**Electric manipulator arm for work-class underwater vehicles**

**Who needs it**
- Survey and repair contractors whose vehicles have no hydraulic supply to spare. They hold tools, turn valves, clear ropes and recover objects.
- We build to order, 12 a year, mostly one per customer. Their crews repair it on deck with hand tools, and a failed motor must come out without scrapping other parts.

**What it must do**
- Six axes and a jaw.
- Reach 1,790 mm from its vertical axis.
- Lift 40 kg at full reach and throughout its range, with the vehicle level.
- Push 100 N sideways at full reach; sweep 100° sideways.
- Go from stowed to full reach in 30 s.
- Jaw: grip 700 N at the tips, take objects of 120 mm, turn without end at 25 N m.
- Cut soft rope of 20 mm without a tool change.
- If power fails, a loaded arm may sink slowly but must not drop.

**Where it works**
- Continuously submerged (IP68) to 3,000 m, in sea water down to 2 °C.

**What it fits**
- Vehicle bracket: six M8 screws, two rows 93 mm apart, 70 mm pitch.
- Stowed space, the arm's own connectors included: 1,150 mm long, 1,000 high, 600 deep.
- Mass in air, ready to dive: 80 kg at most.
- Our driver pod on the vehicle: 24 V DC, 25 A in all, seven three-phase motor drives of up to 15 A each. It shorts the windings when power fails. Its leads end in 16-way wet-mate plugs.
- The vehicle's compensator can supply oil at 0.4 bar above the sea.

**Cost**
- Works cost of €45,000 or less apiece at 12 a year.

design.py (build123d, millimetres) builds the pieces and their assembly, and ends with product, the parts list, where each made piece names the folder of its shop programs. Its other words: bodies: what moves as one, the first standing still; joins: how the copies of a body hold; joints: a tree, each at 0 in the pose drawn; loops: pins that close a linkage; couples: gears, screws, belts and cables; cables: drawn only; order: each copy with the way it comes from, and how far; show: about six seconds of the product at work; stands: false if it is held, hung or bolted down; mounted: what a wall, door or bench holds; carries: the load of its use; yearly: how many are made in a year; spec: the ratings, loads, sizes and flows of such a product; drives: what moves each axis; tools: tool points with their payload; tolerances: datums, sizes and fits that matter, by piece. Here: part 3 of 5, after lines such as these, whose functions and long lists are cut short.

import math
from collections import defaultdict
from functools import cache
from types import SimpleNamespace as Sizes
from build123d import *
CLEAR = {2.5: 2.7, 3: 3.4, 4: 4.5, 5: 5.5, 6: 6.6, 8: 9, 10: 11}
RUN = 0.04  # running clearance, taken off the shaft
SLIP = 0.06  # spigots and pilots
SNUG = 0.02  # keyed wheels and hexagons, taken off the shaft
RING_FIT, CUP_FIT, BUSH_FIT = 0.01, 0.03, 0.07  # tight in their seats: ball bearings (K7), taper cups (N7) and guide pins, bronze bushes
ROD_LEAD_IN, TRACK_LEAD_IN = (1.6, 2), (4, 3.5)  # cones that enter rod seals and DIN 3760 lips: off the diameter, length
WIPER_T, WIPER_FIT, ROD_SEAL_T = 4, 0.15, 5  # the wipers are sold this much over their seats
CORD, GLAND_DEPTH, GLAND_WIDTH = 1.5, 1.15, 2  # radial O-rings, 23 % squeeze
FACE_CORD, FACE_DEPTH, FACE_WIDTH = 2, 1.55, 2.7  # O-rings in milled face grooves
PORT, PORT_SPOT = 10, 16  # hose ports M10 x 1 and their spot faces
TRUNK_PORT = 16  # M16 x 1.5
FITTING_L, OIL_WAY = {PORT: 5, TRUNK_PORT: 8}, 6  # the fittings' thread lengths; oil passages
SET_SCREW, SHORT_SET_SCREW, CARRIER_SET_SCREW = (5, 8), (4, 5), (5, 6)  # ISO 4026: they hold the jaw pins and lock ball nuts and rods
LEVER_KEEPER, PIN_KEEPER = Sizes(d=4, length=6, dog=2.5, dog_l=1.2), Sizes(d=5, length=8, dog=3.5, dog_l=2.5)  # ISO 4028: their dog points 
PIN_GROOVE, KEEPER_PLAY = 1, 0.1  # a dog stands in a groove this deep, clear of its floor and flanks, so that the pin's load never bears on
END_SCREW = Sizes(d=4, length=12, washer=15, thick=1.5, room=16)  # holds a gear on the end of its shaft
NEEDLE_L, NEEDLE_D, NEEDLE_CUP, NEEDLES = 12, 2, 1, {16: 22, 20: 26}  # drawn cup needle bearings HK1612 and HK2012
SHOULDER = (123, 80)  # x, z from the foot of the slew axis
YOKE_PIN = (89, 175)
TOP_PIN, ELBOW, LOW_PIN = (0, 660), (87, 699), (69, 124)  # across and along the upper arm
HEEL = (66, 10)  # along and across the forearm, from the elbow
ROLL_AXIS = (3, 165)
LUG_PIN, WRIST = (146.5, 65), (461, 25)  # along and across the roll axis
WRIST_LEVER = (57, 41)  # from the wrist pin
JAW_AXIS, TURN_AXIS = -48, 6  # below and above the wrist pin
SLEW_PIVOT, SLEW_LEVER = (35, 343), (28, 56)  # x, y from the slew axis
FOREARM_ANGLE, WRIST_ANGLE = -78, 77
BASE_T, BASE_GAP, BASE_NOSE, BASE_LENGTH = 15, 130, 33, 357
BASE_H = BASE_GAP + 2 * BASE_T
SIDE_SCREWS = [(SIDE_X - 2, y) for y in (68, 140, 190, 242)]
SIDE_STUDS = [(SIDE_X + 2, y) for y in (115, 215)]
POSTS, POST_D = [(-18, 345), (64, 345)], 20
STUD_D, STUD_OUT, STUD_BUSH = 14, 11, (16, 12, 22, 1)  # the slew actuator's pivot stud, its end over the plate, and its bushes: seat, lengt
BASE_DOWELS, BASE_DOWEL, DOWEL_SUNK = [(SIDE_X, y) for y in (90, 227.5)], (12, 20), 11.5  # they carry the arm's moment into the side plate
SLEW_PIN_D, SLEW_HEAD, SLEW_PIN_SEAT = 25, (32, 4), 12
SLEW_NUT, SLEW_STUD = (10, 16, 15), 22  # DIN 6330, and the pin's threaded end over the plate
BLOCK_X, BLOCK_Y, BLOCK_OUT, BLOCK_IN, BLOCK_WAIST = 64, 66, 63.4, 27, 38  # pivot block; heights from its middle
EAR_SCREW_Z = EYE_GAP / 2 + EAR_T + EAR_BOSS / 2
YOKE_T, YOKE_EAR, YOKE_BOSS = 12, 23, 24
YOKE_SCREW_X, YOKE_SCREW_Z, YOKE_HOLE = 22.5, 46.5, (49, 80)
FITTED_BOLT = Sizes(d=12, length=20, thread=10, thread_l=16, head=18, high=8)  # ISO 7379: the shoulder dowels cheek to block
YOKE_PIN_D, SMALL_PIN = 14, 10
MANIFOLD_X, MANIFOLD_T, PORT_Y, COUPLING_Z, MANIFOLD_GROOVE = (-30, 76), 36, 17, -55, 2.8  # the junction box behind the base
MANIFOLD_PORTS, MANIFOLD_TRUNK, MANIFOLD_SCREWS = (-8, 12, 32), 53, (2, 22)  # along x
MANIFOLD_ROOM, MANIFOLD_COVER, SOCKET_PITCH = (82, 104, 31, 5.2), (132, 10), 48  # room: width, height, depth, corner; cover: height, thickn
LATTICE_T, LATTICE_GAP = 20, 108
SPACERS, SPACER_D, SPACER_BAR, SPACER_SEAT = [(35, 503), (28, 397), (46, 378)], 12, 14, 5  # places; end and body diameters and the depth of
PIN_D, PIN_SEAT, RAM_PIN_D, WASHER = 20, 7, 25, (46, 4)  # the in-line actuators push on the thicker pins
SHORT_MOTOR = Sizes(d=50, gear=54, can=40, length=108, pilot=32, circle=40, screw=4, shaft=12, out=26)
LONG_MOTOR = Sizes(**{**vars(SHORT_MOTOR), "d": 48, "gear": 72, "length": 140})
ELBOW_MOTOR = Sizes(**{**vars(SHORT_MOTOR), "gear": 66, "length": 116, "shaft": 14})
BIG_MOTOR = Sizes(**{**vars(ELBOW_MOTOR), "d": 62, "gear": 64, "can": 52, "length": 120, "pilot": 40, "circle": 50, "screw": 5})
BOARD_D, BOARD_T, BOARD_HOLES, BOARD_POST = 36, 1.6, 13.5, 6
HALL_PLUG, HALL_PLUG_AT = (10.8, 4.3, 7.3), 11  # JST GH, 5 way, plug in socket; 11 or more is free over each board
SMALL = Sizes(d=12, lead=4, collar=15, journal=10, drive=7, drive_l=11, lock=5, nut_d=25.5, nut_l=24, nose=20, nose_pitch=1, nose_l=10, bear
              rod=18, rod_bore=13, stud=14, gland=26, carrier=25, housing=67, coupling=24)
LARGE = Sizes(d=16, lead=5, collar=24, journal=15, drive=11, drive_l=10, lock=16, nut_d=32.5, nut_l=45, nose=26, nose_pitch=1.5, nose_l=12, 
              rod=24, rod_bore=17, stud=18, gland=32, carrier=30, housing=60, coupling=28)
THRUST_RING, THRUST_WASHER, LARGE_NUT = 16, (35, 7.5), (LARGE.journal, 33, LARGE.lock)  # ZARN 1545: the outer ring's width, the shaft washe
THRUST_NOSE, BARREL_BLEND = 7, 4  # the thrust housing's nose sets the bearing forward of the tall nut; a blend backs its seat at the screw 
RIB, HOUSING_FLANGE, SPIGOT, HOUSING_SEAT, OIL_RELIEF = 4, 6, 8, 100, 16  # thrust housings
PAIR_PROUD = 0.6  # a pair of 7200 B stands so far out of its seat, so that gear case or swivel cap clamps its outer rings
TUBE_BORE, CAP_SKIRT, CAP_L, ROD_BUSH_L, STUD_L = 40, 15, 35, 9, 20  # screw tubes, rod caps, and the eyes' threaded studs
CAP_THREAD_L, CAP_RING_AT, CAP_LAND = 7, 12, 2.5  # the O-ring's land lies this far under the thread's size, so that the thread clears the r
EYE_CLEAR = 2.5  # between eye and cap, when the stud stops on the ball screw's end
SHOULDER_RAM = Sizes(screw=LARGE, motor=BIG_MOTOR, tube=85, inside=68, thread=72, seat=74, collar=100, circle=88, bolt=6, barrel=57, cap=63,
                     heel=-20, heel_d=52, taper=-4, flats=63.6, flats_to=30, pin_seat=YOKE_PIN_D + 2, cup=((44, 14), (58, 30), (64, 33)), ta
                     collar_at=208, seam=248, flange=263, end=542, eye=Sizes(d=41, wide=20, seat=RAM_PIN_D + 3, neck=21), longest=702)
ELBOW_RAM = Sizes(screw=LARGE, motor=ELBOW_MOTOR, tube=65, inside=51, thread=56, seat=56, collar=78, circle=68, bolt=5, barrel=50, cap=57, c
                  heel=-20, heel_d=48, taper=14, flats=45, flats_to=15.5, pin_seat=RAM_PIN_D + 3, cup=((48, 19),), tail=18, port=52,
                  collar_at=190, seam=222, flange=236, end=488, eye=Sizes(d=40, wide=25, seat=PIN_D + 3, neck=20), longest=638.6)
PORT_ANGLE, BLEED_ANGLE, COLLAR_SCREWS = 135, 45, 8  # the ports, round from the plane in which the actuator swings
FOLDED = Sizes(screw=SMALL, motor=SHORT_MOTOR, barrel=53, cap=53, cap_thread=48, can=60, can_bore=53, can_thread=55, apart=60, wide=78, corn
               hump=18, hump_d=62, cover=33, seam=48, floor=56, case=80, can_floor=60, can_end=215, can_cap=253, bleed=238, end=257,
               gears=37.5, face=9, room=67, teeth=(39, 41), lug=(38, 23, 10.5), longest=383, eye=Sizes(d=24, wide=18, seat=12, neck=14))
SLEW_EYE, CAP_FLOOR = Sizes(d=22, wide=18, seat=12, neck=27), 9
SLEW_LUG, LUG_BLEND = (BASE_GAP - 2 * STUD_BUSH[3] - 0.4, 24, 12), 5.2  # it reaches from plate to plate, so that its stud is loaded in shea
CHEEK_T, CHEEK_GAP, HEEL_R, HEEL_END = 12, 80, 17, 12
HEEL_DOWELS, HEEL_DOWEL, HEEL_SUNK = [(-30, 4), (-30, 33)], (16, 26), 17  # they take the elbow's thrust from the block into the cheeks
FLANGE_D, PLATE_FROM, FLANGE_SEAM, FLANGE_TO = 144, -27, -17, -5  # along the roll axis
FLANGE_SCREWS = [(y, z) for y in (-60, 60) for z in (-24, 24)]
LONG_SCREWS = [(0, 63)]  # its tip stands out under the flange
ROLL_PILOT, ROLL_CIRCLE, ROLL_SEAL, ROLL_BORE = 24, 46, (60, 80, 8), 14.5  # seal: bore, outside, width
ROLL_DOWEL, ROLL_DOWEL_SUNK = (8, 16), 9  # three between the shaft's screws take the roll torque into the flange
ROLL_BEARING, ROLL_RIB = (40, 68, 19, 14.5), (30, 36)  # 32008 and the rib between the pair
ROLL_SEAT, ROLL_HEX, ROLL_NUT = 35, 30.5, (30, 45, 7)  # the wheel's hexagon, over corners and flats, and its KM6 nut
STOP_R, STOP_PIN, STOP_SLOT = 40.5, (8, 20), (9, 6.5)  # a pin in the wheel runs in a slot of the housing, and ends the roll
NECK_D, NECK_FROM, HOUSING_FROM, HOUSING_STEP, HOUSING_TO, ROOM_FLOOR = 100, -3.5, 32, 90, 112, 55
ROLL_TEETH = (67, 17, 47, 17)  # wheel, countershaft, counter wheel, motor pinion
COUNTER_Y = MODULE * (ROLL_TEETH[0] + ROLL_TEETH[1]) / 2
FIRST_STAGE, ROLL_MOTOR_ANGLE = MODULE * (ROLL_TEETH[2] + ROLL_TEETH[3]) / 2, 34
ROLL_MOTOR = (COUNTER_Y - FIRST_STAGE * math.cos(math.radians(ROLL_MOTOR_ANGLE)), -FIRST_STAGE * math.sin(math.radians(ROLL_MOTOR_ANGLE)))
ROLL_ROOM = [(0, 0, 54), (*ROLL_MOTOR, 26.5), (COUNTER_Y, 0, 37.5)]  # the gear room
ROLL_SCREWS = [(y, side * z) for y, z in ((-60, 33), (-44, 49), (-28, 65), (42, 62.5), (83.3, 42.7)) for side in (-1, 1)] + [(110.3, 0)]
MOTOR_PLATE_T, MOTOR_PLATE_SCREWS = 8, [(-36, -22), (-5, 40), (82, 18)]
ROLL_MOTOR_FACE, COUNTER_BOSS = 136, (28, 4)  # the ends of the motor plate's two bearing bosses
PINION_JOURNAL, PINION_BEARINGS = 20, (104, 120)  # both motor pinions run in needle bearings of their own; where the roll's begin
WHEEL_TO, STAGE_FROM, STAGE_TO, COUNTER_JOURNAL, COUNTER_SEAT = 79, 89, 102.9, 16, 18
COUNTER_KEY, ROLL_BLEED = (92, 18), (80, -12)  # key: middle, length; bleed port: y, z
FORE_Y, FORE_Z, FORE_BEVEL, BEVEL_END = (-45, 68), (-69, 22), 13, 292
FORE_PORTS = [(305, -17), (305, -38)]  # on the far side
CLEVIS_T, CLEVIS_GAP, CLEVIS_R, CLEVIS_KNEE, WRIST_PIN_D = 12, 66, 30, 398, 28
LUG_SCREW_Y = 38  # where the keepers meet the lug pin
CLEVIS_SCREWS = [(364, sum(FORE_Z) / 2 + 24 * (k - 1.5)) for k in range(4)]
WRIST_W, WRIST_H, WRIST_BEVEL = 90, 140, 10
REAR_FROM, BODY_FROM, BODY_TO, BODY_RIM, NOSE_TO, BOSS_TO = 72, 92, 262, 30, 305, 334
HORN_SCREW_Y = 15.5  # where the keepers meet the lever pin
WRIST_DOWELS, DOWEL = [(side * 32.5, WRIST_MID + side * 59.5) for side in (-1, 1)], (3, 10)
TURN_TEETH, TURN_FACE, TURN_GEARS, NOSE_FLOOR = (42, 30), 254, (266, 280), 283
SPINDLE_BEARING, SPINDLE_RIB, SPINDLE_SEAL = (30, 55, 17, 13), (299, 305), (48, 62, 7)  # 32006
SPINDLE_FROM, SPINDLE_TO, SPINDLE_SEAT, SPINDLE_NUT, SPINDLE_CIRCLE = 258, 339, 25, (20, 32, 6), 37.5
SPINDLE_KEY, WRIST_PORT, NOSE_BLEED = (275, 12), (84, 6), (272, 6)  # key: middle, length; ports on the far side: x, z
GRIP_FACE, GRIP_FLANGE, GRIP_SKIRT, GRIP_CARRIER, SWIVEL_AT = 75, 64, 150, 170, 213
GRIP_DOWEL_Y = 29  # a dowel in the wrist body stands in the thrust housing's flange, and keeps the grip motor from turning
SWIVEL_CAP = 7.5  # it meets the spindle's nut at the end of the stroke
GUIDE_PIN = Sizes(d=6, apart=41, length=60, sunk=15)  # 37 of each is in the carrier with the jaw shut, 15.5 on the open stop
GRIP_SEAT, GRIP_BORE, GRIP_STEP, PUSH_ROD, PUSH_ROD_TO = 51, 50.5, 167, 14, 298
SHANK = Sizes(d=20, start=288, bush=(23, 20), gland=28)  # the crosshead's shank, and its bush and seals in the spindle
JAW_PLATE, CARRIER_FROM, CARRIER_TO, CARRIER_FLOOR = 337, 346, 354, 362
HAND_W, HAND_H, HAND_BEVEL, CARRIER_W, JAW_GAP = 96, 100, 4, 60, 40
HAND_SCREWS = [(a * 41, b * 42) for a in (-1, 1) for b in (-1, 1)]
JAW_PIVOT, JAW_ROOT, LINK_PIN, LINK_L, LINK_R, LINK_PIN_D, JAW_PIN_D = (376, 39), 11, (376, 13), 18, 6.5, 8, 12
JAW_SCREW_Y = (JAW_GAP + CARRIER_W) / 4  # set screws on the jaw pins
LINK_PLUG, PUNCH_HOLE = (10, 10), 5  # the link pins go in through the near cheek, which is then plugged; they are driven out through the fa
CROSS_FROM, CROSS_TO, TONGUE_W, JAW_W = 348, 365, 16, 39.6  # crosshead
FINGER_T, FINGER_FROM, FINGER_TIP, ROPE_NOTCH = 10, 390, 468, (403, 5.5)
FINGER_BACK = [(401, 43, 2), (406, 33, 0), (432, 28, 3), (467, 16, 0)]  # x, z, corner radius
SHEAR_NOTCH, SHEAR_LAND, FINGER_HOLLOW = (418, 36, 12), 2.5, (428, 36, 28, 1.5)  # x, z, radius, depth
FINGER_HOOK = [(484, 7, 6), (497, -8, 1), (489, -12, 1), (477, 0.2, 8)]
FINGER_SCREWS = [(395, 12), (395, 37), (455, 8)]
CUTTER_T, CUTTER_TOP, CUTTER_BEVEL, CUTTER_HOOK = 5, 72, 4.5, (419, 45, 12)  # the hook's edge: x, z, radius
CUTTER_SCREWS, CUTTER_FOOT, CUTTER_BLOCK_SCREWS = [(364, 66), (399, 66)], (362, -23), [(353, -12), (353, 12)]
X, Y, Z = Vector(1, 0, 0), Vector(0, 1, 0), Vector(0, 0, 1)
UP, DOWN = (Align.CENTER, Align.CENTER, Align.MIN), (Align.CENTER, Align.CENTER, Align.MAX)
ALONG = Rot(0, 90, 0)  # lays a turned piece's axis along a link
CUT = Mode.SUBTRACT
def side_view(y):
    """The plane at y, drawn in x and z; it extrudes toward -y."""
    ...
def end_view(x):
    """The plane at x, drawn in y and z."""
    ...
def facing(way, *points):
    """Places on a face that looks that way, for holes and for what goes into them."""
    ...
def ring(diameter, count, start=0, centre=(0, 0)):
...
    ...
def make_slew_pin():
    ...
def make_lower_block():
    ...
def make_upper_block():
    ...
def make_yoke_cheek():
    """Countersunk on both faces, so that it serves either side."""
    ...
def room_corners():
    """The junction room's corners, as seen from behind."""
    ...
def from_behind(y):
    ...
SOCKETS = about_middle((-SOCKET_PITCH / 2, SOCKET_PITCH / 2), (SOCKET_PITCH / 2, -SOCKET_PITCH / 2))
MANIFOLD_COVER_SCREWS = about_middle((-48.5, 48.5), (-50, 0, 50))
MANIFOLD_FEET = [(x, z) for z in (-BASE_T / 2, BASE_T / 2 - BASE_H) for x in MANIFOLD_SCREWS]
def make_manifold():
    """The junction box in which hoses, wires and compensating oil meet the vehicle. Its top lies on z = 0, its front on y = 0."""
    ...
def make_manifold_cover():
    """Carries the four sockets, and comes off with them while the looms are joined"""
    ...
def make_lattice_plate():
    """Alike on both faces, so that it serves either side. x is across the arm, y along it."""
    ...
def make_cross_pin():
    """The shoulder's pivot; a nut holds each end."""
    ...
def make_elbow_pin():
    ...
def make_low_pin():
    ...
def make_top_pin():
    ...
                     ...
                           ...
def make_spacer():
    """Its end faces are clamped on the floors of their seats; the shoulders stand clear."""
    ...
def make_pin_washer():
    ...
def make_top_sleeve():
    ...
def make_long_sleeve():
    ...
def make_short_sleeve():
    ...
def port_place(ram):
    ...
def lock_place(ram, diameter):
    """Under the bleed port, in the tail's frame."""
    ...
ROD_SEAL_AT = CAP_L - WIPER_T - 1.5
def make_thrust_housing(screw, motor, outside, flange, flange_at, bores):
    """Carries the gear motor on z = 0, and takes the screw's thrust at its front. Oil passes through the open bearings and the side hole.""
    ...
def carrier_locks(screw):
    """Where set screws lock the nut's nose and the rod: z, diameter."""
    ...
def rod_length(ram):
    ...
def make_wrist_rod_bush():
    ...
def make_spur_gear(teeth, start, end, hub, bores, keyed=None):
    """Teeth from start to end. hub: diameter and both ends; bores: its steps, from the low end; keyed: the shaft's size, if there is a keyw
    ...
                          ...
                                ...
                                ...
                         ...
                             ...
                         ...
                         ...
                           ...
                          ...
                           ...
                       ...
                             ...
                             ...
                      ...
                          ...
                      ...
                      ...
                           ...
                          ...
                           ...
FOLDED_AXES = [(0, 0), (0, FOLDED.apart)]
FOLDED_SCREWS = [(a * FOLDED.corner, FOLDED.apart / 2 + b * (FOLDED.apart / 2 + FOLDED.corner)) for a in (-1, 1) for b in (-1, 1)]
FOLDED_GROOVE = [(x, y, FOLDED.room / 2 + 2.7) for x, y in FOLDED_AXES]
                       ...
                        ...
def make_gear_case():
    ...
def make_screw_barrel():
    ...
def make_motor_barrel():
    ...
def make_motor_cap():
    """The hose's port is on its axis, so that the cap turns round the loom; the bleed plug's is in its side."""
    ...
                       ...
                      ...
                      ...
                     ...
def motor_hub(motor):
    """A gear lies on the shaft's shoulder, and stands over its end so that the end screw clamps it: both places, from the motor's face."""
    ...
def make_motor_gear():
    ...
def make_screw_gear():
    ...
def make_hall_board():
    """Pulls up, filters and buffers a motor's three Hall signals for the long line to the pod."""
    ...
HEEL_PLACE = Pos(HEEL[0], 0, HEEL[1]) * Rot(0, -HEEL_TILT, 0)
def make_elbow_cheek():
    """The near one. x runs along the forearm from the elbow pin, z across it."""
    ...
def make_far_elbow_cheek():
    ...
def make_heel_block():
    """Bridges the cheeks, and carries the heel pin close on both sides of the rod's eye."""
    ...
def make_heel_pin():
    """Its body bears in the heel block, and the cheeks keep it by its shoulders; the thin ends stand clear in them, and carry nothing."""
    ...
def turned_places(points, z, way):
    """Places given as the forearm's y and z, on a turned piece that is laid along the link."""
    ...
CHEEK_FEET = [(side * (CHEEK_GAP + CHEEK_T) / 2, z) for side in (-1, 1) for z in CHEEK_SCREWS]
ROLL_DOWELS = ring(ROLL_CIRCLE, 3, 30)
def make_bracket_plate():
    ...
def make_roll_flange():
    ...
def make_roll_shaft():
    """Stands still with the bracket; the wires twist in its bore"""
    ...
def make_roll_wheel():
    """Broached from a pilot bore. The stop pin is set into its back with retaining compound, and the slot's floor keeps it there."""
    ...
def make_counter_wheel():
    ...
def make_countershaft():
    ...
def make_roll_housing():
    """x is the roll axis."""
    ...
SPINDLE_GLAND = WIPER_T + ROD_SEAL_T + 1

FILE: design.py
def make_spindle():
    (bore, _, wide, _), track, gland = SPINDLE_BEARING, SPINDLE_SEAL[0], SPINDLE_TO - SPINDLE_GLAND
    with BuildPart() as spindle:
        revolve(half_section(SPINDLE_FROM, [(SPINDLE_NUT[0], TURN_GEARS[0] - 0.5), (SPINDLE_NUT[0] - 1.5, TURN_GEARS[0] + 1.5), (SPINDLE_SEAT - SNUG, SPINDLE_RIB[0] - wide + 0.5),
                                            (bore, SPINDLE_RIB[1] + wide), (track - TRACK_LEAD_IN[0], track, SPINDLE_RIB[1] + wide + TRACK_LEAD_IN[1]), (track, SPINDLE_TO)],
                             [(PUSH_ROD + 0.5, SHANK.start - 2), (SHANK.d + 0.5, gland - SHANK.bush[1]), (SHANK.bush[0], gland), (SHANK.gland, SPINDLE_TO)]), Axis.Z)
        with Locations(*[(x, y, SPINDLE_TO) for x, y in ring(SPINDLE_CIRCLE, 6)]):
            tapped(5, 10.5, core=12.5)
        key_seat(SPINDLE_SEAT, *SPINDLE_KEY)
    return spindle.part


def make_turn_wheel():
    front = SPINDLE_RIB[0] - SPINDLE_BEARING[2]
    return make_spur_gear(TURN_TEETH[0], *TURN_GEARS, (38, TURN_GEARS[0], front), [(SPINDLE_SEAT, front)], SPINDLE_SEAT)


def make_turn_pinion():
    """Its outer end runs in a needle bearing in the nose."""
    (back, seat), front = (TURN_FACE + z for z in motor_hub(LONG_MOTOR)), NOSE_FLOOR + NEEDLE_L
    return make_spur_gear(TURN_TEETH[1], *TURN_GEARS, (PINION_JOURNAL, back, front), [(LONG_MOTOR.shaft, seat), (END_SCREW.room, front)], LONG_MOTOR.shaft)


GUIDE_PINS = ring(GUIDE_PIN.apart, 2, 90)


def make_grip_housing():
    """The screw's two bearings stand back to back on a rib."""
    seat, rib = SMALL.bearing - RING_FIT, SMALL.housing - SMALL.wide
    bores = [(SMALL.bearing + 0.4, rib - RIB - SMALL.wide), (seat, rib - RIB), (SMALL.bearing - 5, rib), (seat, SMALL.housing)]
    with BuildPart() as housing:
        add(make_thrust_housing(SMALL, SHORT_MOTOR, GRIP_SEAT, GRIP_FLANGE, BODY_FROM - HOUSING_FLANGE - GRIP_FACE, bores))
        with Locations(*[(x, y, SMALL.housing) for x, y in GUIDE_PINS]):
            dowel_hole(GUIDE_PIN.d - CUP_FIT, GUIDE_PIN.sunk + 1)
        with Locations((0, GRIP_DOWEL_Y, BODY_FROM - GRIP_FACE)):
            drilled(CLEAR[DOWEL[0]], HOUSING_FLANGE)
    return housing.part


SWIVEL_TO = SWIVEL_AT + 2 * SMALL.wide


def make_grip_carrier():
    """Its skirt reaches back round the ball nut and rides on two guide pins; it holds the push rod's swivel bearings"""
    pin_tip, end = GRIP_FACE + SMALL.housing - GUIDE_PIN.sunk + GUIDE_PIN.length, SWIVEL_TO - PAIR_PROUD
    with BuildPart() as carrier:
        revolve(half_section(GRIP_SKIRT, [(GRIP_BORE - 0.15, end)],
                             [(SMALL.nut_d + 1, GRIP_CARRIER), (SMALL.nose, GRIP_CARRIER + SMALL.nose_l + 2), (SMALL.bearing - 5, SWIVEL_AT), (SMALL.bearing - RING_FIT, end)]), Axis.Z)
        with Locations(*[(x, y, end) for x, y in motor_screws(SHORT_MOTOR)]):
            tapped(4, 12)
        with Locations(*facing(-Z, *[(x, y, GRIP_SKIRT) for x, y in GUIDE_PINS])):
            seat(GUIDE_PIN.d + 0.2, pin_tip - GRIP_SKIRT + 3)
        for out, z, diameter in ((Z, end, OIL_WAY), (-Z, GRIP_SKIRT, OIL_WAY + 0.5)):  # the oil way is drilled from both ends
            with Locations(*facing(out, (-GUIDE_PIN.apart / 2, 0, z))):
                drilled(diameter, (end - GRIP_SKIRT) / 2)
        set_screw_hole(SET_SCREW[0], (0, 0, GRIP_CARRIER + SMALL.nose_l / 2), X, GRIP_BORE / 2)
    return carrier.part


def make_swivel_cap():
    with BuildPart() as cap:
        revolve(half_section(0, [(GRIP_BORE - 0.5, SWIVEL_CAP)], [(SMALL.bearing - 5, SWIVEL_CAP)]), Axis.Z)
        with Locations(*[(x, y, SWIVEL_CAP) for x, y in motor_screws(SHORT_MOTOR)]):
            countersunk(4, SWIVEL_CAP)
        with Locations((-GUIDE_PIN.apart / 2, 0, SWIVEL_CAP)):
            drilled(OIL_WAY, SWIVEL_CAP)
    return cap.part


PUSH_ROD_RING = PUSH_ROD_TO - 5


def make_push_rod():
    """Its front end is sealed into the crosshead's shank."""
    with BuildPart() as rod:
        revolve(half_section(SWIVEL_AT - 7, [(SMALL.journal, SWIVEL_AT), (SMALL.journal - 1.5, SWIVEL_AT + 2), (SMALL.journal, SWIVEL_TO),
                                             *gland(PUSH_ROD, PUSH_ROD_RING), (PUSH_ROD - SLIP, PUSH_ROD_TO)], edge=0.3), Axis.Z)
        with Locations((0, 0, PUSH_ROD_TO)):
            tapped(6, 15)
    return rod.part


# ================================================================ gripper: x from the wrist pin, z from the jaw axis
def make_jaw_plate():
    with BuildPart() as plate:
        extrude(octagon(HAND_W, HAND_H, HAND_BEVEL, end_view(JAW_PLATE)), amount=CARRIER_FROM - JAW_PLATE)
        with Locations(*facing(-X, (JAW_PLATE, 0, 0))):
            seat(SPINDLE_SEAL[0] + 0.1, SPINDLE_TO - JAW_PLATE)
            drilled(SHANK.d + 0.5, CARRIER_FROM - JAW_PLATE)
        with Locations(*facing(X, *[(CARRIER_FROM, y, z) for y, z in ring(SPINDLE_CIRCLE, 6, 30)])):
            countersunk(5, CARRIER_FROM - JAW_PLATE)
        with Locations(*facing(X, *[(CARRIER_FROM, y, z) for y, z in HAND_SCREWS])):
            drilled(6, CARRIER_FROM - JAW_PLATE)
    return plate.part


def make_jaw_carrier():
    (px, pz), half, cheek = JAW_PIVOT, HAND_H / 2, (CARRIER_W - JAW_GAP) / 2
    with BuildPart() as carrier:
        extrude(rounded([(CARRIER_TO, -half), (px + JAW_ROOT, -half, JAW_ROOT), (px + JAW_ROOT, half, JAW_ROOT), (CARRIER_TO, half)], side_view(0)), amount=CARRIER_W / 2, both=True)
        extrude(octagon(HAND_W, HAND_H, HAND_BEVEL, end_view(CARRIER_FROM)), amount=CARRIER_TO - CARRIER_FROM)
        with Locations((CARRIER_FLOOR, 0, 0)):
            Box(40, JAW_GAP, HAND_H, align=(Align.MIN, Align.CENTER, Align.CENTER), mode=CUT)
        extrude(rounded([(a * JAW_GAP / 2, b * 27, 5.5) for a, b in ((-1, -1), (1, -1), (1, 1), (-1, 1))], end_view(CARRIER_FROM)), amount=20, mode=CUT)
        with Locations(*facing(X, *[(CARRIER_TO, y, z) for y, z in HAND_SCREWS])):
            drilled(CLEAR[6], CARRIER_TO - CARRIER_FROM)
        for (x, z), side, diameter in ((LINK_PIN, -1, LINK_PLUG[0]), (LINK_PIN, 1, PUNCH_HOLE)):
            with Locations(*facing(Y * side, (x, side * CARRIER_W / 2, z), (x, side * CARRIER_W / 2, -z))):
                drilled(diameter, cheek)
        for side in (-1, 1):
            with Locations(*facing(-Y, (px, -CARRIER_W / 2, side * pz))):
                seat(JAW_PIN_D, CARRIER_W)
            with Locations(*facing(Y * side, (CUTTER_FOOT[0], side * CARRIER_W / 2, CUTTER_FOOT[1]))):
                drilled(4, cheek + 3)
            set_screw_hole(SHORT_SET_SCREW[0], (px, JAW_SCREW_Y, side * pz), Z * side, half - pz)
        with Locations(*[(x, y, half) for x, y in CUTTER_BLOCK_SCREWS]):
            tapped(5, 12)
    return carrier.part


def make_jaw_body():
    """The upper one; the lower is the same, turned over."""
    (px, pz), (lx, lz) = JAW_PIVOT, LINK_PIN
    with BuildPart() as jaw:
        extrude(belt([(lx, lz, 7), (FINGER_FROM + 1, 2, 1.5), (ROPE_NOTCH[0] - 7, 0.5, 0), (ROPE_NOTCH[0], 0.6, -6), (ROPE_NOTCH[0] + 7, 0.5, 0), (463, 0.5, 0), (461, 12, 2),
                      (418, 31, -11), (400, 39, 3), (px, pz, JAW_ROOT)], side_view(0)), amount=JAW_W / 2, both=True)
        for side in (-1, 1):  # room for the links
            extrude(rounded([(355, -5), (lx + 9, -5), (lx + 9, lz + 11, 6), (355, lz + 11)], side_view(side * TONGUE_W / 2)), amount=20, dir=Y * side, mode=CUT)
            with Locations(*facing(Y * side, *[(x, side * JAW_W / 2, z) for x, z in FINGER_SCREWS])):
                tapped(4, 12)
        for (x, z), diameter, wide in ((JAW_PIVOT, JAW_PIN_D + 2, JAW_W), (LINK_PIN, LINK_PIN_D, TONGUE_W)):
            with Locations(*facing(Y, (x, wide / 2, z))):
                seat_through(diameter, wide)
    return jaw.part


def make_finger(side, inner):
    """Drawn for the upper jaw, on that side of it. The tips cross, so each keeps half its thickness there."""
    outer = side * (JAW_W / 2 + FINGER_T)
    with BuildPart() as finger:
        extrude(rounded([(FINGER_FROM, 0.2), (FINGER_FROM, FINGER_BACK[0][1], 2), *FINGER_BACK, *FINGER_HOOK], side_view(outer)), amount=FINGER_T, dir=-Y * side)
        for x, z, radius in ((ROPE_NOTCH[0], 0, ROPE_NOTCH[1]), SHEAR_NOTCH):
            with Locations(*facing(Y * side, (x, outer, z))):
                drilled(2 * radius, FINGER_T)
        with Locations((FINGER_TIP, outer if inner else side * JAW_W / 2, 0)):
            Box(40, FINGER_T + 0.4, 60, align=(Align.MIN, Align.CENTER, Align.CENTER), mode=CUT)
        if inner:  # hollowed behind the land that shears against the cutter
            with BuildSketch(side_view(outer)):
                with Locations(FINGER_HOLLOW[:2]):
                    Circle(FINGER_HOLLOW[2])
                with Locations(SHEAR_NOTCH[:2]):
                    Circle(SHEAR_NOTCH[2] + SHEAR_LAND, mode=CUT)
            extrude(amount=FINGER_HOLLOW[3], dir=-Y * side, mode=CUT)
        with Locations(*facing(Y * side, *[(x, outer, z) for x, z in FINGER_SCREWS])):
            countersunk(4, FINGER_T)
    return finger.part


def make_inner_finger(): return make_finger(-1, True)
def make_outer_finger(): return make_finger(1, False)


def make_cutter(side):
    """The fixed blade of the rope cutter; the upper finger's notch shears past its hook as the jaw opens, and has closed on it at 45 degrees."""
    outer, (hx, hz, hook) = side * (CARRIER_W / 2 + CUTTER_T), CUTTER_HOOK
    with BuildPart() as cutter:
        extrude(rounded([(CARRIER_TO, -29, 2), (366, -30, 3), (FINGER_FROM - 1, 0), (FINGER_FROM - 1, 35, 3.2), (hx - hook, 35, 1), (hx - hook, hz + hook, hook), (hx + 2, hz + hook, 4),
                         (429, 55, 6), (444, 62, 2), (446, 68, 2), (430, 68, 6), (422, CUTTER_TOP, 4), (CARRIER_TO, CUTTER_TOP, 1)], side_view(outer)), amount=CUTTER_T, dir=-Y * side)
        on = lambda *points: facing(Y * side, *[(x, outer, z) for x, z in points])
        with Locations(*on((hx, hz))):
            Cone(hook, hook + CUTTER_BEVEL, CUTTER_BEVEL, align=DOWN, mode=CUT)
        with Locations(*on(JAW_PIVOT, LINK_PIN)):
            drilled(16, CUTTER_T)
        with Locations(*on(*CUTTER_SCREWS, CUTTER_FOOT)):
            drilled(CLEAR[4], CUTTER_T)
    return cutter.part


def make_near_cutter(): return make_cutter(-1)
def make_far_cutter(): return make_cutter(1)


def make_cutter_block():
    seat = HAND_H / 2
    with BuildPart() as block:
        extrude(rounded([(334, seat), (CARRIER_FLOOR, seat), (372, 61, 6), (407, 61, 2), (407, CUTTER_TOP, 2), (344, CUTTER_TOP)], side_view(0)), amount=CARRIER_W / 2, both=True)
        for side in (-1, 1):
            with Locations(*facing(Y * side, *[(x, side * CARRIER_W / 2, z) for x, z in CUTTER_SCREWS])):
                tapped(4, 9)
        with Locations(*[(x, y, CUTTER_TOP) for x, y in CUTTER_BLOCK_SCREWS]):
            counterbored(5, 7, CUTTER_TOP - seat)
    return block.part


SHANK_OUTSIDE = [(SHANK.d - RUN - ROD_LEAD_IN[0], SHANK.d - RUN, SHANK.start + ROD_LEAD_IN[1]), (SHANK.d - RUN, CROSS_FROM)]


def make_crosshead():
    """z runs along the push rod. Its shank is guided in the spindle's bush, and takes the moment when the upper jaw alone works against the cutter."""
    z, x = LINK_PIN[0] - LINK_L, LINK_PIN[1]
    foot, ear = SHANK.d / 2 + 3, CROSS_TO - z
    with BuildPart() as head:
        extrude(belt([(-foot, CROSS_FROM, 0), (foot, CROSS_FROM, 0), (x, z, ear), (-x, z, ear)], side_view(0)), amount=TONGUE_W / 2, both=True)
        revolve(half_section(SHANK.start, SHANK_OUTSIDE, edge=0), Axis.Z)
        with Locations(*facing(Y, (x, TONGUE_W / 2, z), (-x, TONGUE_W / 2, z))):
            seat_through(LINK_PIN_D, TONGUE_W)
        with Locations(*facing(-Z, (0, 0, SHANK.start))):
            seat(PUSH_ROD, PUSH_ROD_TO - SHANK.start)
            drilled(CLEAR[6], CROSS_TO - SHANK.start)
    return head.part


LINK_T, LINK_BORE = (JAW_GAP - TONGUE_W) / 2 - 0.5, LINK_PIN_D + 0.03  # the pins are bought, so the clearance is in the link


def make_link():
    with BuildPart() as link:
        with BuildSketch():
            SlotCenterToCenter(LINK_L, 2 * LINK_R)
            with Locations((-LINK_L / 2, 0), (LINK_L / 2, 0)):
                Circle(LINK_BORE / 2, mode=CUT)
        extrude(amount=LINK_T / 2, both=True)
    return link.part


# ================================================================ where the links and actuators stand
def link(x, z, angle):
    return Pos(x, 0, z) * Rot(0, -angle, 0)


def spot(frame, x, y, z):
    return (frame * Pos(x, y, z)).position


def way(frame, direction):
    return spot(frame, *direction) - frame.position


def ram_frame(tail, pin, across):
    along = (pin - tail).normalized()
    return Plane(tail, x_dir=across.cross(along), z_dir=along).location


def mesh_angle(angle, teeth, other, toward):
    """How far a gear is turned to mesh with one that is turned by angle; toward: where it lies from that one."""
    return toward + 180 + 180 / other - (angle - toward) * teeth / other


WORLD = Pos()
ARM = link(*SHOULDER, 0)
BRACKET = link(SHOULDER[0] + ELBOW[0], SHOULDER[1] + ELBOW[1], FOREARM_ANGLE)
HEEL_BLOCK = BRACKET * HEEL_PLACE
FORE = BRACKET * link(*ROLL_AXIS, 0)
HAND = FORE * link(*WRIST, WRIST_ANGLE)
JAWS = HAND * link(0, JAW_AXIS, 0)
JAW = [JAWS, JAWS * Rot(180, 0, 0)]
ROLL, GRIP = FORE * ALONG, JAWS * ALONG
MANIFOLD = Pos(0, BASE_LENGTH, BASE_H)
OIL_PORT = MANIFOLD * facing(X, (MANIFOLD_X[1], PORT_Y, COUPLING_Z))[0]
on_plane = lambda frame, point: spot(frame, point[0], 0, point[1])
PINS = {"slew": (Vector(*SLEW_PIVOT, BASE_H / 2), Vector(*SLEW_LEVER, BASE_H / 2)), "shoulder": (on_plane(WORLD, YOKE_PIN), on_plane(ARM, TOP_PIN)),
        "elbow": (on_plane(ARM, LOW_PIN), on_plane(BRACKET, HEEL)), "wrist": (on_plane(FORE, LUG_PIN), on_plane(HAND, WRIST_LEVER))}
RAMS = {"slew": FOLDED, "shoulder": SHOULDER_RAM, "elbow": ELBOW_RAM, "wrist": FOLDED}
RAM = {name: ram_frame(*pins, Y) for name, pins in PINS.items() if name != "slew"}
SLEW_LINE = (PINS["slew"][1] - PINS["slew"][0]).normalized()
RAM["slew"] = ram_frame(*PINS["slew"], Z.cross(SLEW_LINE))
NECK = {name: SLEW_EYE.neck if name == "slew" else ram.eye.neck for name, ram in RAMS.items()}
EYE = {name: RAM[name] * Pos(0, 0, (b - a).length) * Rot(0, 0, 90 * (name == "slew")) for name, (a, b) in PINS.items()}
ROD = {name: RAM[name] * Pos(0, 0, (b - a).length - NECK[name] - rod_length(RAMS[name])) for name, (a, b) in PINS.items()}
NUT = {name: ROD[name] * Pos(0, 0, -ram.screw.nose_l - 3) for name, ram in RAMS.items()}
CAP = {name: RAM[name] * Pos(0, 0, ram.end - CAP_L) for name, ram in RAMS.items()}
FOLDS, INLINE = ("slew", "wrist"), ("shoulder", "elbow")
SHORT, LONG = (*FOLDS, "grip"), ("roll", "turn")
SHOULDER_AT = {name: FOLDED.floor + 2 * SMALL.wide if ram is FOLDED else ram.seam - SPIGOT + THRUST_NOSE + (THRUST_RING + LARGE.wide) / 2 for name, ram in RAMS.items()}
TUBE = {name: RAM[name] * Rot(0, 0, PORT_ANGLE) for name in INLINE}
# Each motor is turned so that its plugs face the way its wires come.
HOUSING = {name: TUBE[name] * Pos(0, 0, RAMS[name].seam - SPIGOT - LARGE.housing) * Rot(0, 0, -90) for name in INLINE} | {"grip": GRIP * Pos(0, 0, GRIP_FACE)}
SCREW = {name: RAM[name] * Pos(0, 0, SHOULDER_AT[name]) for name in FOLDS} | {name: TUBE[name] * Pos(0, 0, SHOULDER_AT[name]) * Rot(0, 0, -90) for name in INLINE}
NUT["grip"], SCREW["grip"] = GRIP * Pos(0, 0, GRIP_CARRIER), GRIP * Pos(0, 0, GRIP_FACE + SMALL.housing)
MOTOR = {name: RAM[name] * Pos(0, FOLDED.apart, FOLDED.can_floor) * Rot(0, 180, 0) for name in FOLDS} | HOUSING | {"grip": HOUSING["grip"] * Rot(0, 0, 90)}
MOTOR["roll"] = FORE * Pos(ROLL_MOTOR_FACE, *ROLL_MOTOR) * ALONG * Rot(0, 180, -135)
MOTOR["turn"] = HAND * Pos(TURN_FACE, 0, TURN_AXIS) * ALONG * Rot(0, 0, 180)
MOTOR_KINDS = {"Screw motor": SHORT, "Elbow motor": ("elbow",), "Rotary motor": LONG, "Shoulder motor": ("shoulder",)}
MOTORS = {name: SHORT_MOTOR for name in SHORT} | {name: LONG_MOTOR for name in LONG} | {name: RAMS[name].motor for name in INLINE}
BOARD = {name: MOTOR[name] * Pos(0, 0, -motor.length - BOARD_POST) * Rot(180, 0, 0) for name, motor in MOTORS.items()}
MOTOR_GEAR = {name: RAM[name] * Pos(0, FOLDED.apart, 0) * Rot(0, 0, mesh_angle(0, FOLDED.teeth[1], FOLDED.teeth[0], 90)) for name in FOLDS}
COUNTER_TURN = mesh_angle(0, ROLL_TEETH[0], ROLL_TEETH[1], 90)
COUNTER = ROLL * Pos(0, COUNTER_Y, 0) * Rot(0, 0, COUNTER_TURN)
ROLL_PINION = ROLL * Pos(-ROLL_MOTOR[1], ROLL_MOTOR[0], 0) * Rot(0, 0, mesh_angle(COUNTER_TURN, ROLL_TEETH[2], ROLL_TEETH[3], ROLL_MOTOR_ANGLE - 90))
TURN_PINION = GRIP * Pos(JAW_AXIS - TURN_AXIS, 0, 0) * Rot(0, 0, mesh_angle(0, *TURN_TEETH, 180))
OUTPUT = {**HOUSING, **{name: MOTOR_GEAR[name] * Pos(0, 0, FOLDED.can_floor) * Rot(180, 0, 0) for name in FOLDS},
          "roll": ROLL_PINION * Pos(0, 0, ROLL_MOTOR_FACE) * Rot(180, 0, 0), "turn": TURN_PINION * Pos(0, 0, TURN_FACE)}
SCREW_LENGTH = {name: ram.end + EYE_CLEAR - STUD_L - SHOULDER_AT[name] for name, ram in RAMS.items()}
SCREW_LENGTH["grip"] = SWIVEL_AT - 9 - GRIP_FACE - SMALL.housing
JOURNAL = {name: 2 * SMALL.wide for name in FOLDS} | {name: LARGE.wide for name in INLINE} | {"grip": 2 * SMALL.wide + RIB}
ELBOW_PORT = [TUBE[name] * port_place(RAMS[name]) * Pos(0, 0, -1.2) for name in INLINE]
ELBOW_PORT += [FORE * Pos(x, FORE_Y[1], z) * Rot(-90, 0, 0) for x, z in FORE_PORTS] + [HAND * Pos(WRIST_PORT[0], WRIST_W / 2, WRIST_PORT[1]) * Rot(-90, 0, 180)]
CAP_PORT = {name: RAM[name] * Pos(0, FOLDED.apart, FOLDED.can_cap) * Rot(0, 0, turn) for name, turn in (("slew", 180), ("wrist", 0))}
ELBOW_PORT += CAP_PORT.values()
TAIL_PORT = [MANIFOLD * Pos(x, PORT_Y, 0) for x in MANIFOLD_PORTS]
TRUNK_START, TRUNK_END = MANIFOLD * Pos(MANIFOLD_TRUNK, PORT_Y, 0), ROLL * Pos(0, 0, PLATE_FROM) * Rot(180, 0, 0)
BLEED = [RAM[name] * facing(-X, (1.5 - FOLDED.can / 2, FOLDED.apart, FOLDED.bleed))[0] for name in FOLDS]
BLEED += [TUBE[name] * Rot(0, 0, BLEED_ANGLE - PORT_ANGLE) * port_place(RAMS[name]) * Pos(0, 0, -1.2) for name in INLINE]
BLEED += [FORE * facing(-X, (HOUSING_FROM, *ROLL_BLEED))[0], HAND * facing(Y, (NOSE_BLEED[0], WRIST_W / 2, NOSE_BLEED[1]))[0]]


def both_sides(frame, half, *points):
    """Places on the near side, then on the far side, that look outward."""
    return [frame * place for side in (-1, 1) for place in facing(Y * side, *[(x, side * half, z) for x, z in points])]


def through(frame, *points):
    """Places on the middle plane for pins that lie across the arm."""
    return [frame * place for place in facing(Y, *[(x, 0, z) for x, z in points])]


def on_pin(frame, point, out, diameter, screw):
    """The place of a set screw whose tip bears on a pin at that point."""
    return frame * facing(out, Vector(point) + out * (diameter / 2 + screw[1]))[0]


def in_grooves(frame, point, across, at, out, diameter, keeper):
    """The places of the two keepers of the pin whose middle is at that point."""
    return [on_pin(frame, Vector(point) + across * side * at, out, diameter - 2 * (PIN_GROOVE - KEEPER_PLAY), (keeper.d, keeper.length)) for side in (-1, 1)]


def each(places, piece):
    return [place * piece for place in places]


def shifted(places, z, flip=0):
    return [place * Pos(0, 0, z) * Rot(flip, 0, 0) for place in places]


def pick(places, names):
    return [places[name] for name in names]


def on_ring(frame, points, z, direction=Z):
    return [frame * place for place in facing(direction, *[(x, y, z) for x, y in points])]


def on_manifold(points, y):
    return [MANIFOLD * place for place in facing(Y, *[(x, y, z) for x, z in points])]


if __name__ == "__main__":
    SIDES, MID = (-1, 1), BASE_H / 2
    short_case, short_shaft = make_gear_motor(SHORT_MOTOR)
    long_case, long_shaft = make_gear_motor(LONG_MOTOR)
    elbow_case, elbow_shaft = make_gear_motor(ELBOW_MOTOR)
    big_case, big_shaft = make_gear_motor(BIG_MOTOR)
    small_inner, small_outer = make_ball_bearing(SMALL.journal, SMALL.bearing, SMALL.wide)
    large_inner, large_outer = make_thrust_bearing(LARGE)
    pinion_needles, pinion_cup = make_needle_bearing(PINION_JOURNAL)
    counter_needles, counter_cup = make_needle_bearing(COUNTER_JOURNAL)
    roll_cone, roll_cup = make_taper_bearing(*ROLL_BEARING)
    spindle_cone, spindle_cup = make_taper_bearing(*SPINDLE_BEARING)
    small_bearings = [SCREW[name] * Pos(0, 0, -z) for name in SHORT for z in (SMALL.wide, JOURNAL[name])] + [GRIP * Pos(0, 0, SWIVEL_AT + z) for z in (SMALL.wide, 0)]
    pinion_bearings = shifted([ROLL_PINION * Pos(0, 0, x) for x in PINION_BEARINGS] + [TURN_PINION * Pos(0, 0, NOSE_FLOOR)], NEEDLE_L / 2)
    counter_bearings = shifted([COUNTER * Pos(0, 0, x) for x in (ROOM_FLOOR - NEEDLE_L, HOUSING_TO - MOTOR_PLATE_T)], NEEDLE_L / 2)
    roll_bearings = [ROLL * Pos(0, 0, ROLL_RIB[0]) * Rot(180, 0, 0), ROLL * Pos(0, 0, ROLL_RIB[1])]
    spindle_bearings = [GRIP * Pos(0, 0, SPINDLE_RIB[0]) * Rot(180, 0, 0), GRIP * Pos(0, 0, SPINDLE_RIB[1])]
    lock_nuts = [SCREW[name] * Pos(0, 0, -JOURNAL[name] - SMALL.lock) for name in SHORT] + [GRIP * Pos(0, 0, SWIVEL_AT - SMALL.lock)]
    gear_ends = shifted(pick(OUTPUT, FOLDS + LONG), motor_hub(SHORT_MOTOR)[1]) + shifted(pick(RAM, FOLDS), FOLDED.gears, 180)
    folds, screws, caps = pick(RAM, FOLDS), pick(SCREW, INLINE), pick(CAP, FOLDS + INLINE)
    yoke_out, cheek_out, clevis_out = BLOCK_Y / 2 + YOKE_T, CHEEK_GAP / 2 + CHEEK_T, CLEVIS_GAP / 2 + CLEVIS_T
    lattice_out, cover_out = LATTICE_GAP / 2 + LATTICE_T, MANIFOLD_T + MANIFOLD_COVER[1]

    pin_nuts, clevis_screws = both_sides(ARM, lattice_out - PIN_SEAT, (0, 0)), both_sides(FORE, clevis_out, *CLEVIS_SCREWS)
    top_studs = on_ring(WORLD, SIDE_STUDS + POSTS + [SLEW_PIVOT], BASE_H)
    lug_ends = lambda name, pin, lug: [RAM[name] * facing(pin * side, pin * side * lug[0] / 2)[0] for side in SIDES]
    assembly = Compound(children=[
        Pos(0, 0, 0) * make_bottom_plate(),  # Bottom plate-1
        Pos(0, 0, BASE_H) * make_top_plate(),  # Top plate-1
        Pos(0, 0, 0) * make_side_plate(),  # Side plate-1
        *each(on_ring(WORLD, BASE_DOWELS, BASE_T + DOWEL_SUNK, -Z) + on_ring(WORLD, BASE_DOWELS, BASE_H - BASE_T - DOWEL_SUNK), make_dowel(*BASE_DOWEL)),  # Base dowel
        *each(on_ring(WORLD, POSTS, BASE_T), make_post()),  # Post
        Pos(*SLEW_PIVOT, 0) * make_pivot_stud(),  # Pivot stud-1
        *each(on_ring(WORLD, SIDE_SCREWS + POSTS, 8, -Z) + on_ring(WORLD, SIDE_SCREWS, BASE_H - 8), make_cap_screw(8, 20)),  # Base screw
        *each(shifted(top_studs[:-1], STUD_OUT), make_tube(0, 8, 40, -40)),  # Base stud
        *each(top_studs, make_tube(8.4, 16, 1.6)),  # Base washer
        *each(shifted(top_studs, 1.6), make_nut(8, 13, 6.8)),  # Base nut
        Pos(0, 0, 0) * make_slew_pin(),  # Slew pin-1
        Pos(0, 0, BASE_H) * make_tube(10.5, 20, 2),  # Slew washer-1
        Pos(0, 0, BASE_H + 2) * make_nut(*SLEW_NUT),  # Slew nut-1
        MANIFOLD * make_manifold(),  # Manifold-1
        *each(on_manifold(MANIFOLD_FEET, MANIFOLD_T), make_cap_screw(6, 45)),  # Manifold screw
        MANIFOLD * from_behind(MANIFOLD_T - FACE_DEPTH + FACE_CORD / 2).location * make_face_ring(room_corners(), MANIFOLD_GROOVE),  # Manifold ring-1
        MANIFOLD * make_manifold_cover(),  # Manifold cover-1
        *each(on_manifold(MANIFOLD_COVER_SCREWS, cover_out), make_cap_screw(5, 20)),  # Manifold cover screw
        *each(on_manifold(SOCKETS, cover_out), make_connector()),  # Bulkhead socket
        OIL_PORT * make_oil_coupling(),  # Oil coupling-1
        *each(TAIL_PORT, make_hose_tail(PORT, 8)),  # Hose tail
        *each(ELBOW_PORT, make_hose_elbow(PORT, 8)),  # Hose elbow
        *each(BLEED, make_bleed_plug()),  # Bleed plug
        TRUNK_START * make_hose_tail(TRUNK_PORT, 10),  # Trunk tail-1
        TRUNK_END * make_hose_elbow(TRUNK_PORT, 10),  # Trunk elbow-1
        Pos(0, 0, MID) * make_lower_block(),  # Lower pivot block-1
        Pos(0, 0, MID) * make_upper_block(),  # Upper pivot block-1
        *each([facing(Z * s, (0, 0, MID + s * BLOCK_OUT))[0] for s in SIDES], make_flanged_bush(SLEW_PIN_D, SLEW_PIN_D + 3, 21.5, 35, 1.5)),  # Slew bush
        Pos(*SLEW_LEVER, MID) * make_slew_lever_pin(),  # Slew lever pin-1
        *each(in_grooves(WORLD, (*SLEW_LEVER, MID), Z, EAR_SCREW_Z, X, SMALL_PIN, LEVER_KEEPER)
              + in_grooves(HAND, (WRIST_LEVER[0], 0, WRIST_LEVER[1]), Y, HORN_SCREW_Y, Z, SMALL_PIN, LEVER_KEEPER), make_keeper(LEVER_KEEPER)),  # Lever set screw
        *each([Pos(0, s * (BLOCK_Y + YOKE_T) / 2, 0) for s in SIDES], make_yoke_cheek()),  # Yoke cheek
        *each(both_sides(WORLD, yoke_out, *[(YOKE_SCREW_X, MID + s * YOKE_SCREW_Z) for s in SIDES]), make_fitted_bolt(FITTED_BOLT)),  # Yoke screw
        *each(both_sides(WORLD, yoke_out, *[(-YOKE_SCREW_X, MID + s * YOKE_SCREW_Z) for s in SIDES]), make_flat_screw(8, 30)),  # Cheek screw
        through(WORLD, YOKE_PIN)[0] * make_yoke_pin(),  # Yoke pin-1
        *each(in_grooves(WORLD, (YOKE_PIN[0], 0, YOKE_PIN[1]), Y, (BLOCK_Y + YOKE_T) / 2, -X, YOKE_PIN_D, PIN_KEEPER)
              + in_grooves(FORE, (LUG_PIN[0], 0, LUG_PIN[1]), Y, LUG_SCREW_Y, Z, SMALL_PIN, PIN_KEEPER), make_keeper(PIN_KEEPER)),  # Pin set screw
        *each([ARM * Pos(0, s * (LATTICE_GAP + LATTICE_T) / 2, 0) * Rot(90, 0, 0) for s in SIDES], make_lattice_plate()),  # Lattice plate
        through(ARM, (0, 0))[0] * make_cross_pin(),  # Cross pin-1
        *each(pin_nuts, make_tube(10.5, 18, 1.6)),  # Cross pin washer
        *each(shifted(pin_nuts, 1.6), make_nut(10, 16, 8.4)),  # Cross pin nut
        through(ARM, LOW_PIN)[0] * make_low_pin(),  # Low pin-1
        through(ARM, ELBOW)[0] * make_elbow_pin(),  # Elbow pin-1
        through(ARM, TOP_PIN)[0] * make_top_pin(),  # Top pin-1
        *each(through(ARM, *SPACERS), make_spacer()),  # Spacer
        *each(both_sides(ARM, lattice_out, TOP_PIN), make_pin_washer()),  # Pin washer
        *each(both_sides(ARM, lattice_out - PIN_SEAT, LOW_PIN, ELBOW) + both_sides(ARM, lattice_out + WASHER[1], TOP_PIN), make_cap_screw(10, 25)),  # Pin screw
        *each(both_sides(ARM, lattice_out - SPACER_SEAT, *SPACERS), make_cap_screw(6, 20)),  # Spacer screw
        *each(both_sides(ARM, yoke_out, (0, 0)) + both_sides(ARM, cheek_out, ELBOW), make_flanged_bush(PIN_D, PIN_D + 3, 11.5, 30, 1.5)),  # Pivot bush
        *each(both_sides(ARM, yoke_out + 1.75, (0, 0)), make_short_sleeve()),  # Short sleeve
        *each(both_sides(ARM, ELBOW_RAM.flats / 2 + 0.25, LOW_PIN), make_long_sleeve()),  # Long sleeve
        *each(both_sides(ARM, SHOULDER_RAM.eye.wide / 2 + 0.25, TOP_PIN), make_top_sleeve()),  # Top sleeve
        *each(pick(MOTOR, SHORT), short_case),  # Screw motor
        *each(pick(OUTPUT, SHORT), short_shaft),  # Screw motor shaft
        MOTOR["elbow"] * elbow_case,  # Elbow motor-1
        OUTPUT["elbow"] * elbow_shaft,  # Elbow motor shaft-1
        *each(pick(MOTOR, LONG), long_case),  # Rotary motor
        *each(pick(OUTPUT, LONG), long_shaft),  # Rotary motor shaft
        MOTOR["shoulder"] * big_case,  # Shoulder motor-1
        OUTPUT["shoulder"] * big_shaft,  # Shoulder motor shaft-1
        *each(BOARD.values(), make_hall_board()),  # Hall board
        *each([b * Pos(s * BOARD_HOLES, 0, BOARD_T) for b in BOARD.values() for s in SIDES], make_cap_screw(2.5, 5)),  # Board screw
        *each([b * Pos(0, s * HALL_PLUG_AT, BOARD_T) for b in BOARD.values() for s in SIDES], make_hall_plug()),  # Hall plug
        *each([MOTOR[name] * phase_socket(motor) for name, motor in MOTORS.items()], make_phase_plug()),  # Phase plug
        *each(gear_ends, make_end_screw(END_SCREW)),  # End screw
        *each(small_bearings, small_inner),  # Small bearing inner
        *each(small_bearings, small_outer),  # Small bearing outer
        *each(lock_nuts, make_nut(SMALL.journal, 16, SMALL.lock)),  # Small lock nut
        *each(pick(NUT, FOLDS), make_ball_nut(SMALL)),  # Short ball nut
        *each(pick(SCREW, FOLDS), make_ball_screw(SMALL, JOURNAL["slew"], SCREW_LENGTH["slew"], end_screw=True)),  # Short ball screw
        *each(pick(NUT, FOLDS), make_small_carrier()),  # Small carrier
        *each([on_pin(NUT[name], (0, 0, z), X, d, CARRIER_SET_SCREW) for name, ram in RAMS.items() for z, d in carrier_locks(ram.screw)], make_set_screw(*CARRIER_SET_SCREW)),  # Carrier set screw
        CAP["slew"] * Pos(0, 0, CAP_SKIRT) * make_small_rod_bush(),  # Small rod bush-1
        CAP["wrist"] * Pos(0, 0, CAP_SKIRT) * make_wrist_rod_bush(),  # Wrist rod bush-1
        *each(shifted(caps[:2], ROD_SEAL_AT, 180), make_lip_seal(SMALL.rod, SMALL.gland, ROD_SEAL_T)),  # Small rod seal
        *each(shifted(caps[:2], CAP_L - WIPER_T), make_wiper(SMALL.rod, SMALL.gland)),  # Small wiper
        *each(shifted(pick(CAP, (*FOLDS, "elbow")), CAP_RING_AT), make_o_ring(FOLDED.cap_thread - CAP_LAND)),  # Small cap ring
        HOUSING["grip"] * make_small_coupling(),  # Small coupling-1
        *each([p for name in ("elbow", "grip") for p in on_ring(HOUSING[name], motor_screws(SHORT_MOTOR), 31)], make_cap_screw(4, 40)),  # Motor screw
        RAM["slew"] * make_slew_cover(),  # Slew gear cover-1
        RAM["wrist"] * make_wrist_cover(),  # Wrist gear cover-1
        *each(lug_ends("slew", X, SLEW_LUG), make_flanged_bush(STUD_D, *STUD_BUSH)),  # Stud bush
        *each(lug_ends("wrist", Y, FOLDED.lug), make_flanged_bush(SMALL_PIN, SMALL_PIN + 2, 17, 18, 1)),  # Lug bush
        *each(folds, make_gear_case()),  # Gear case
        *each(shifted(folds, FOLDED.seam + GLAND_DEPTH - CORD / 2), make_face_ring(FOLDED_GROOVE, cord=CORD)),  # Gear case ring
        *each([p for f in folds for p in on_ring(f, FOLDED_SCREWS, FOLDED.cover, -Z)], make_cap_screw(6, 30)),  # Cover screw
        *each([p for f in folds for x, y in FOLDED_AXES for p in on_ring(f * Pos(x, y), motor_screws(SHORT_MOTOR), FOLDED.seam + 4.2, -Z)], make_cap_screw(4, 16)),  # Barrel screw
        *each(folds, make_screw_barrel()),  # Screw barrel
        *each(shifted(folds, FOLDED.case - 4), make_o_ring(FOLDED.barrel)),  # Screw barrel ring
        *each([f * Pos(0, FOLDED.apart, 0) for f in folds], make_motor_barrel()),  # Motor barrel
        *each([f * Pos(0, FOLDED.apart, FOLDED.case - 4) for f in folds], make_o_ring(FOLDED.can)),  # Motor barrel ring
        *each([f * Pos(0, FOLDED.apart, 0) for f in folds], make_motor_cap()),  # Motor cap
        *each([f * Pos(0, FOLDED.apart, FOLDED.can_end - 4) for f in folds], make_o_ring(FOLDED.can_thread + 1)),  # Motor cap ring
        *each(pick(MOTOR_GEAR, FOLDS), make_motor_gear()),  # Motor gear
        *each(folds, make_screw_gear()),  # Screw gear
        *each(pick(CAP, FOLDS), make_barrel_cap()),  # Barrel cap
        *each(pick(ROD, FOLDS), make_short_rod()),  # Short rod
        EYE["slew"] * make_slew_eye(),  # Slew eye-1
        EYE["wrist"] * make_wrist_eye(),  # Wrist eye-1
        *each([through(EYE[name], (0, 0))[0] for name in FOLDS], make_tube(SMALL_PIN + RUN, SLEW_EYE.seat, 15, -7.5)),  # Small eye bush
        RAM["shoulder"] * make_shoulder_tail(),  # Shoulder tail-1
        *each(both_sides(WORLD, SHOULDER_RAM.flats / 2, YOKE_PIN), make_flanged_bush(YOKE_PIN_D, SHOULDER_RAM.pin_seat, 12, 22, 1)),  # Shoulder tail bush
        RAM["shoulder"] * Pos(0, 0, SHOULDER_RAM.tail + 4) * make_o_ring(SHOULDER_RAM.thread + 1),  # Shoulder tail ring-1
        TUBE["shoulder"] * make_shoulder_motor_tube(),  # Shoulder motor tube-1
        *each([RAM[name] * lock_place(RAMS[name], RAMS[name].thread) * Pos(0, 0, PIN_KEEPER.length - PIN_KEEPER.dog_l + KEEPER_PLAY) for name in INLINE], make_keeper(PIN_KEEPER)),  # Tail lock screw
        MOTOR["shoulder"] * make_shoulder_housing(),  # Shoulder thrust housing-1
        *each(on_ring(MOTOR["shoulder"], motor_screws(BIG_MOTOR), 31), make_cap_screw(5, 40)),  # Shoulder motor screw
        *each(pick(HOUSING, INLINE), make_large_coupling()),  # Large coupling
        *each(screws, large_inner),  # Large bearing inner
        *each(screws, large_outer),  # Large bearing outer
        *each(shifted(screws, -LARGE.wide - LARGE.lock), make_precision_nut(*LARGE_NUT)),  # Large lock nut
        SCREW["shoulder"] * make_ball_screw(LARGE, JOURNAL["shoulder"], SCREW_LENGTH["shoulder"]),  # Shoulder ball screw-1
        NUT["shoulder"] * make_ball_nut(LARGE),  # Shoulder ball nut-1
        *each(pick(NUT, INLINE), make_large_carrier()),  # Large carrier
        ROD["shoulder"] * make_shoulder_rod(),  # Shoulder rod-1
        RAM["shoulder"] * make_shoulder_screw_tube(),  # Shoulder screw tube-1
        RAM["shoulder"] * Pos(0, 0, SHOULDER_RAM.seam - SPIGOT / 2) * make_o_ring(SHOULDER_RAM.seat),  # Shoulder collar ring-1
        *each(on_ring(RAM["shoulder"], ring(SHOULDER_RAM.circle, COLLAR_SCREWS, 22.5), SHOULDER_RAM.flange), make_cap_screw(6, 25)),  # Shoulder collar screw
        CAP["shoulder"] * make_shoulder_cap(),  # Shoulder cap-1
        CAP["shoulder"] * Pos(0, 0, CAP_RING_AT) * make_o_ring(SHOULDER_RAM.cap_thread - CAP_LAND),  # Large cap ring-1
        *each(shifted(caps[2:], CAP_SKIRT), make_large_rod_bush()),  # Large rod bush
        *each(shifted(caps[2:], ROD_SEAL_AT, 180), make_lip_seal(LARGE.rod, LARGE.gland, ROD_SEAL_T)),  # Large rod seal
        *each(shifted(caps[2:], CAP_L - WIPER_T), make_wiper(LARGE.rod, LARGE.gland)),  # Large wiper
        EYE["shoulder"] * make_shoulder_eye(),  # Shoulder eye-1
        through(ARM, TOP_PIN)[0] * make_tube(RAM_PIN_D, SHOULDER_RAM.eye.seat, 20, -10),  # Shoulder eye bush-1
        RAM["elbow"] * make_elbow_tail(),  # Elbow tail-1
        *each(both_sides(ARM, ELBOW_RAM.flats / 2, LOW_PIN), make_tube(RAM_PIN_D, ELBOW_RAM.pin_seat, 20, -20)),  # Elbow tail bush
        RAM["elbow"] * Pos(0, 0, ELBOW_RAM.tail + 4) * make_o_ring(ELBOW_RAM.thread + 1),  # Elbow tail ring-1
        TUBE["elbow"] * make_elbow_motor_tube(),  # Elbow motor tube-1
        MOTOR["elbow"] * make_elbow_housing(),  # Elbow thrust housing-1
        SCREW["elbow"] * make_ball_screw(LARGE, JOURNAL["elbow"], SCREW_LENGTH["elbow"]),  # Elbow ball screw-1
        NUT["elbow"] * make_ball_nut(LARGE),  # Elbow ball nut-1
        ROD["elbow"] * make_elbow_rod(),  # Elbow rod-1
        RAM["elbow"] * make_elbow_screw_tube(),  # Elbow screw tube-1
        RAM["elbow"] * Pos(0, 0, ELBOW_RAM.seam - SPIGOT / 2) * make_o_ring(ELBOW_RAM.seat),  # Elbow collar ring-1
        *each(on_ring(RAM["elbow"], ring(ELBOW_RAM.circle, COLLAR_SCREWS, 22.5), ELBOW_RAM.flange), make_cap_screw(5, 25)),  # Elbow collar screw
        CAP["elbow"] * make_elbow_cap(),  # Elbow cap-1
        EYE["elbow"] * make_elbow_eye(),  # Elbow eye-1
        through(BRACKET, HEEL)[0] * make_tube(PIN_D, ELBOW_RAM.eye.seat, ELBOW_RAM.eye.wide, -ELBOW_RAM.eye.wide / 2),  # Elbow eye bush-1
        BRACKET * Pos(0, -(CHEEK_GAP + CHEEK_T) / 2, 0) * make_elbow_cheek(),  # Elbow cheek-1
        BRACKET * Pos(0, (CHEEK_GAP + CHEEK_T) / 2, 0) * make_far_elbow_cheek(),  # Far elbow cheek-1
        HEEL_BLOCK * make_heel_block(),  # Heel block-1
        *each(both_sides(HEEL_BLOCK, CHEEK_GAP / 2 - HEEL_SUNK, *HEEL_DOWELS), make_dowel(*HEEL_DOWEL)),  # Heel dowel
        through(BRACKET, HEEL)[0] * make_heel_pin(),  # Heel pin-1
        ROLL * make_bracket_plate(),  # Bracket plate-1
        *each([ROLL * p for p in turned_places(CHEEK_FEET, FLANGE_SEAM, Z)], make_flat_screw(8, 25)),  # Bracket screw
        ROLL * make_roll_flange(),  # Roll flange-1
        *each([ROLL * p for p in turned_places(FLANGE_SCREWS, PLATE_FROM, -Z)], make_cap_screw(8, 20)),  # Flange screw
        *each([ROLL * p for p in turned_places(LONG_SCREWS, PLATE_FROM, -Z)], make_cap_screw(8, 25)),  # Long flange screw
        *each([ROLL * p for p in turned_places(ring(ROLL_CIRCLE, 6), FLANGE_SEAM, -Z)], make_flat_screw(8, 20)),  # Roll shaft screw
        ROLL * make_roll_shaft(),  # Roll shaft-1
        *each([ROLL * p for p in turned_places(ROLL_DOWELS, FLANGE_TO + ROLL_DOWEL_SUNK, -Z)], make_dowel(*ROLL_DOWEL)),  # Roll dowel
        ROLL * make_roll_wheel(),  # Roll wheel-1
        ROLL * Pos(STOP_R, 0, ROOM_FLOOR - STOP_SLOT[1] + 0.5) * make_dowel(*STOP_PIN),  # Roll stop pin-1
        ROLL * Pos(0, 0, WHEEL_TO) * make_slotted_nut(*ROLL_NUT),  # Roll nut-1
        *each(roll_bearings, roll_cone),  # Roll bearing cone
        *each(roll_bearings, roll_cup),  # Roll bearing cup
        ROLL * Pos(0, 0, NECK_FROM + 1) * make_lip_seal(*ROLL_SEAL, flare=0.7),  # Roll seal-1
        FORE * make_roll_housing(),  # Roll housing-1
        FORE * end_view(HOUSING_TO - FACE_DEPTH + FACE_CORD / 2).location * make_face_ring(ROLL_ROOM, 3.4),  # Roll housing ring-1
        *each([FORE * p for p in facing(-X, *[(HOUSING_STEP, y, z) for y, z in ROLL_SCREWS])], make_cap_screw(6, 35)),  # Roll housing screw
        COUNTER * make_countershaft(),  # Countershaft-1
        COUNTER * Pos(0, 0, COUNTER_KEY[0]) * make_key(COUNTER_SEAT, COUNTER_KEY[1]),  # Counter key-1
        COUNTER * make_counter_wheel(),  # Counter wheel-1
        *each(counter_bearings, counter_needles),  # Counter bearing needles
        *each(counter_bearings, counter_cup),  # Counter bearing cup
        *each([COUNTER * Pos(0, 0, x) for x in (ROOM_FLOOR, HOUSING_TO - MOTOR_PLATE_T - 1)], make_tube(COUNTER_JOURNAL + 0.2, COUNTER_JOURNAL + 8, 1)),  # Counter washer
        *each(pinion_bearings, pinion_needles),  # Pinion bearing needles
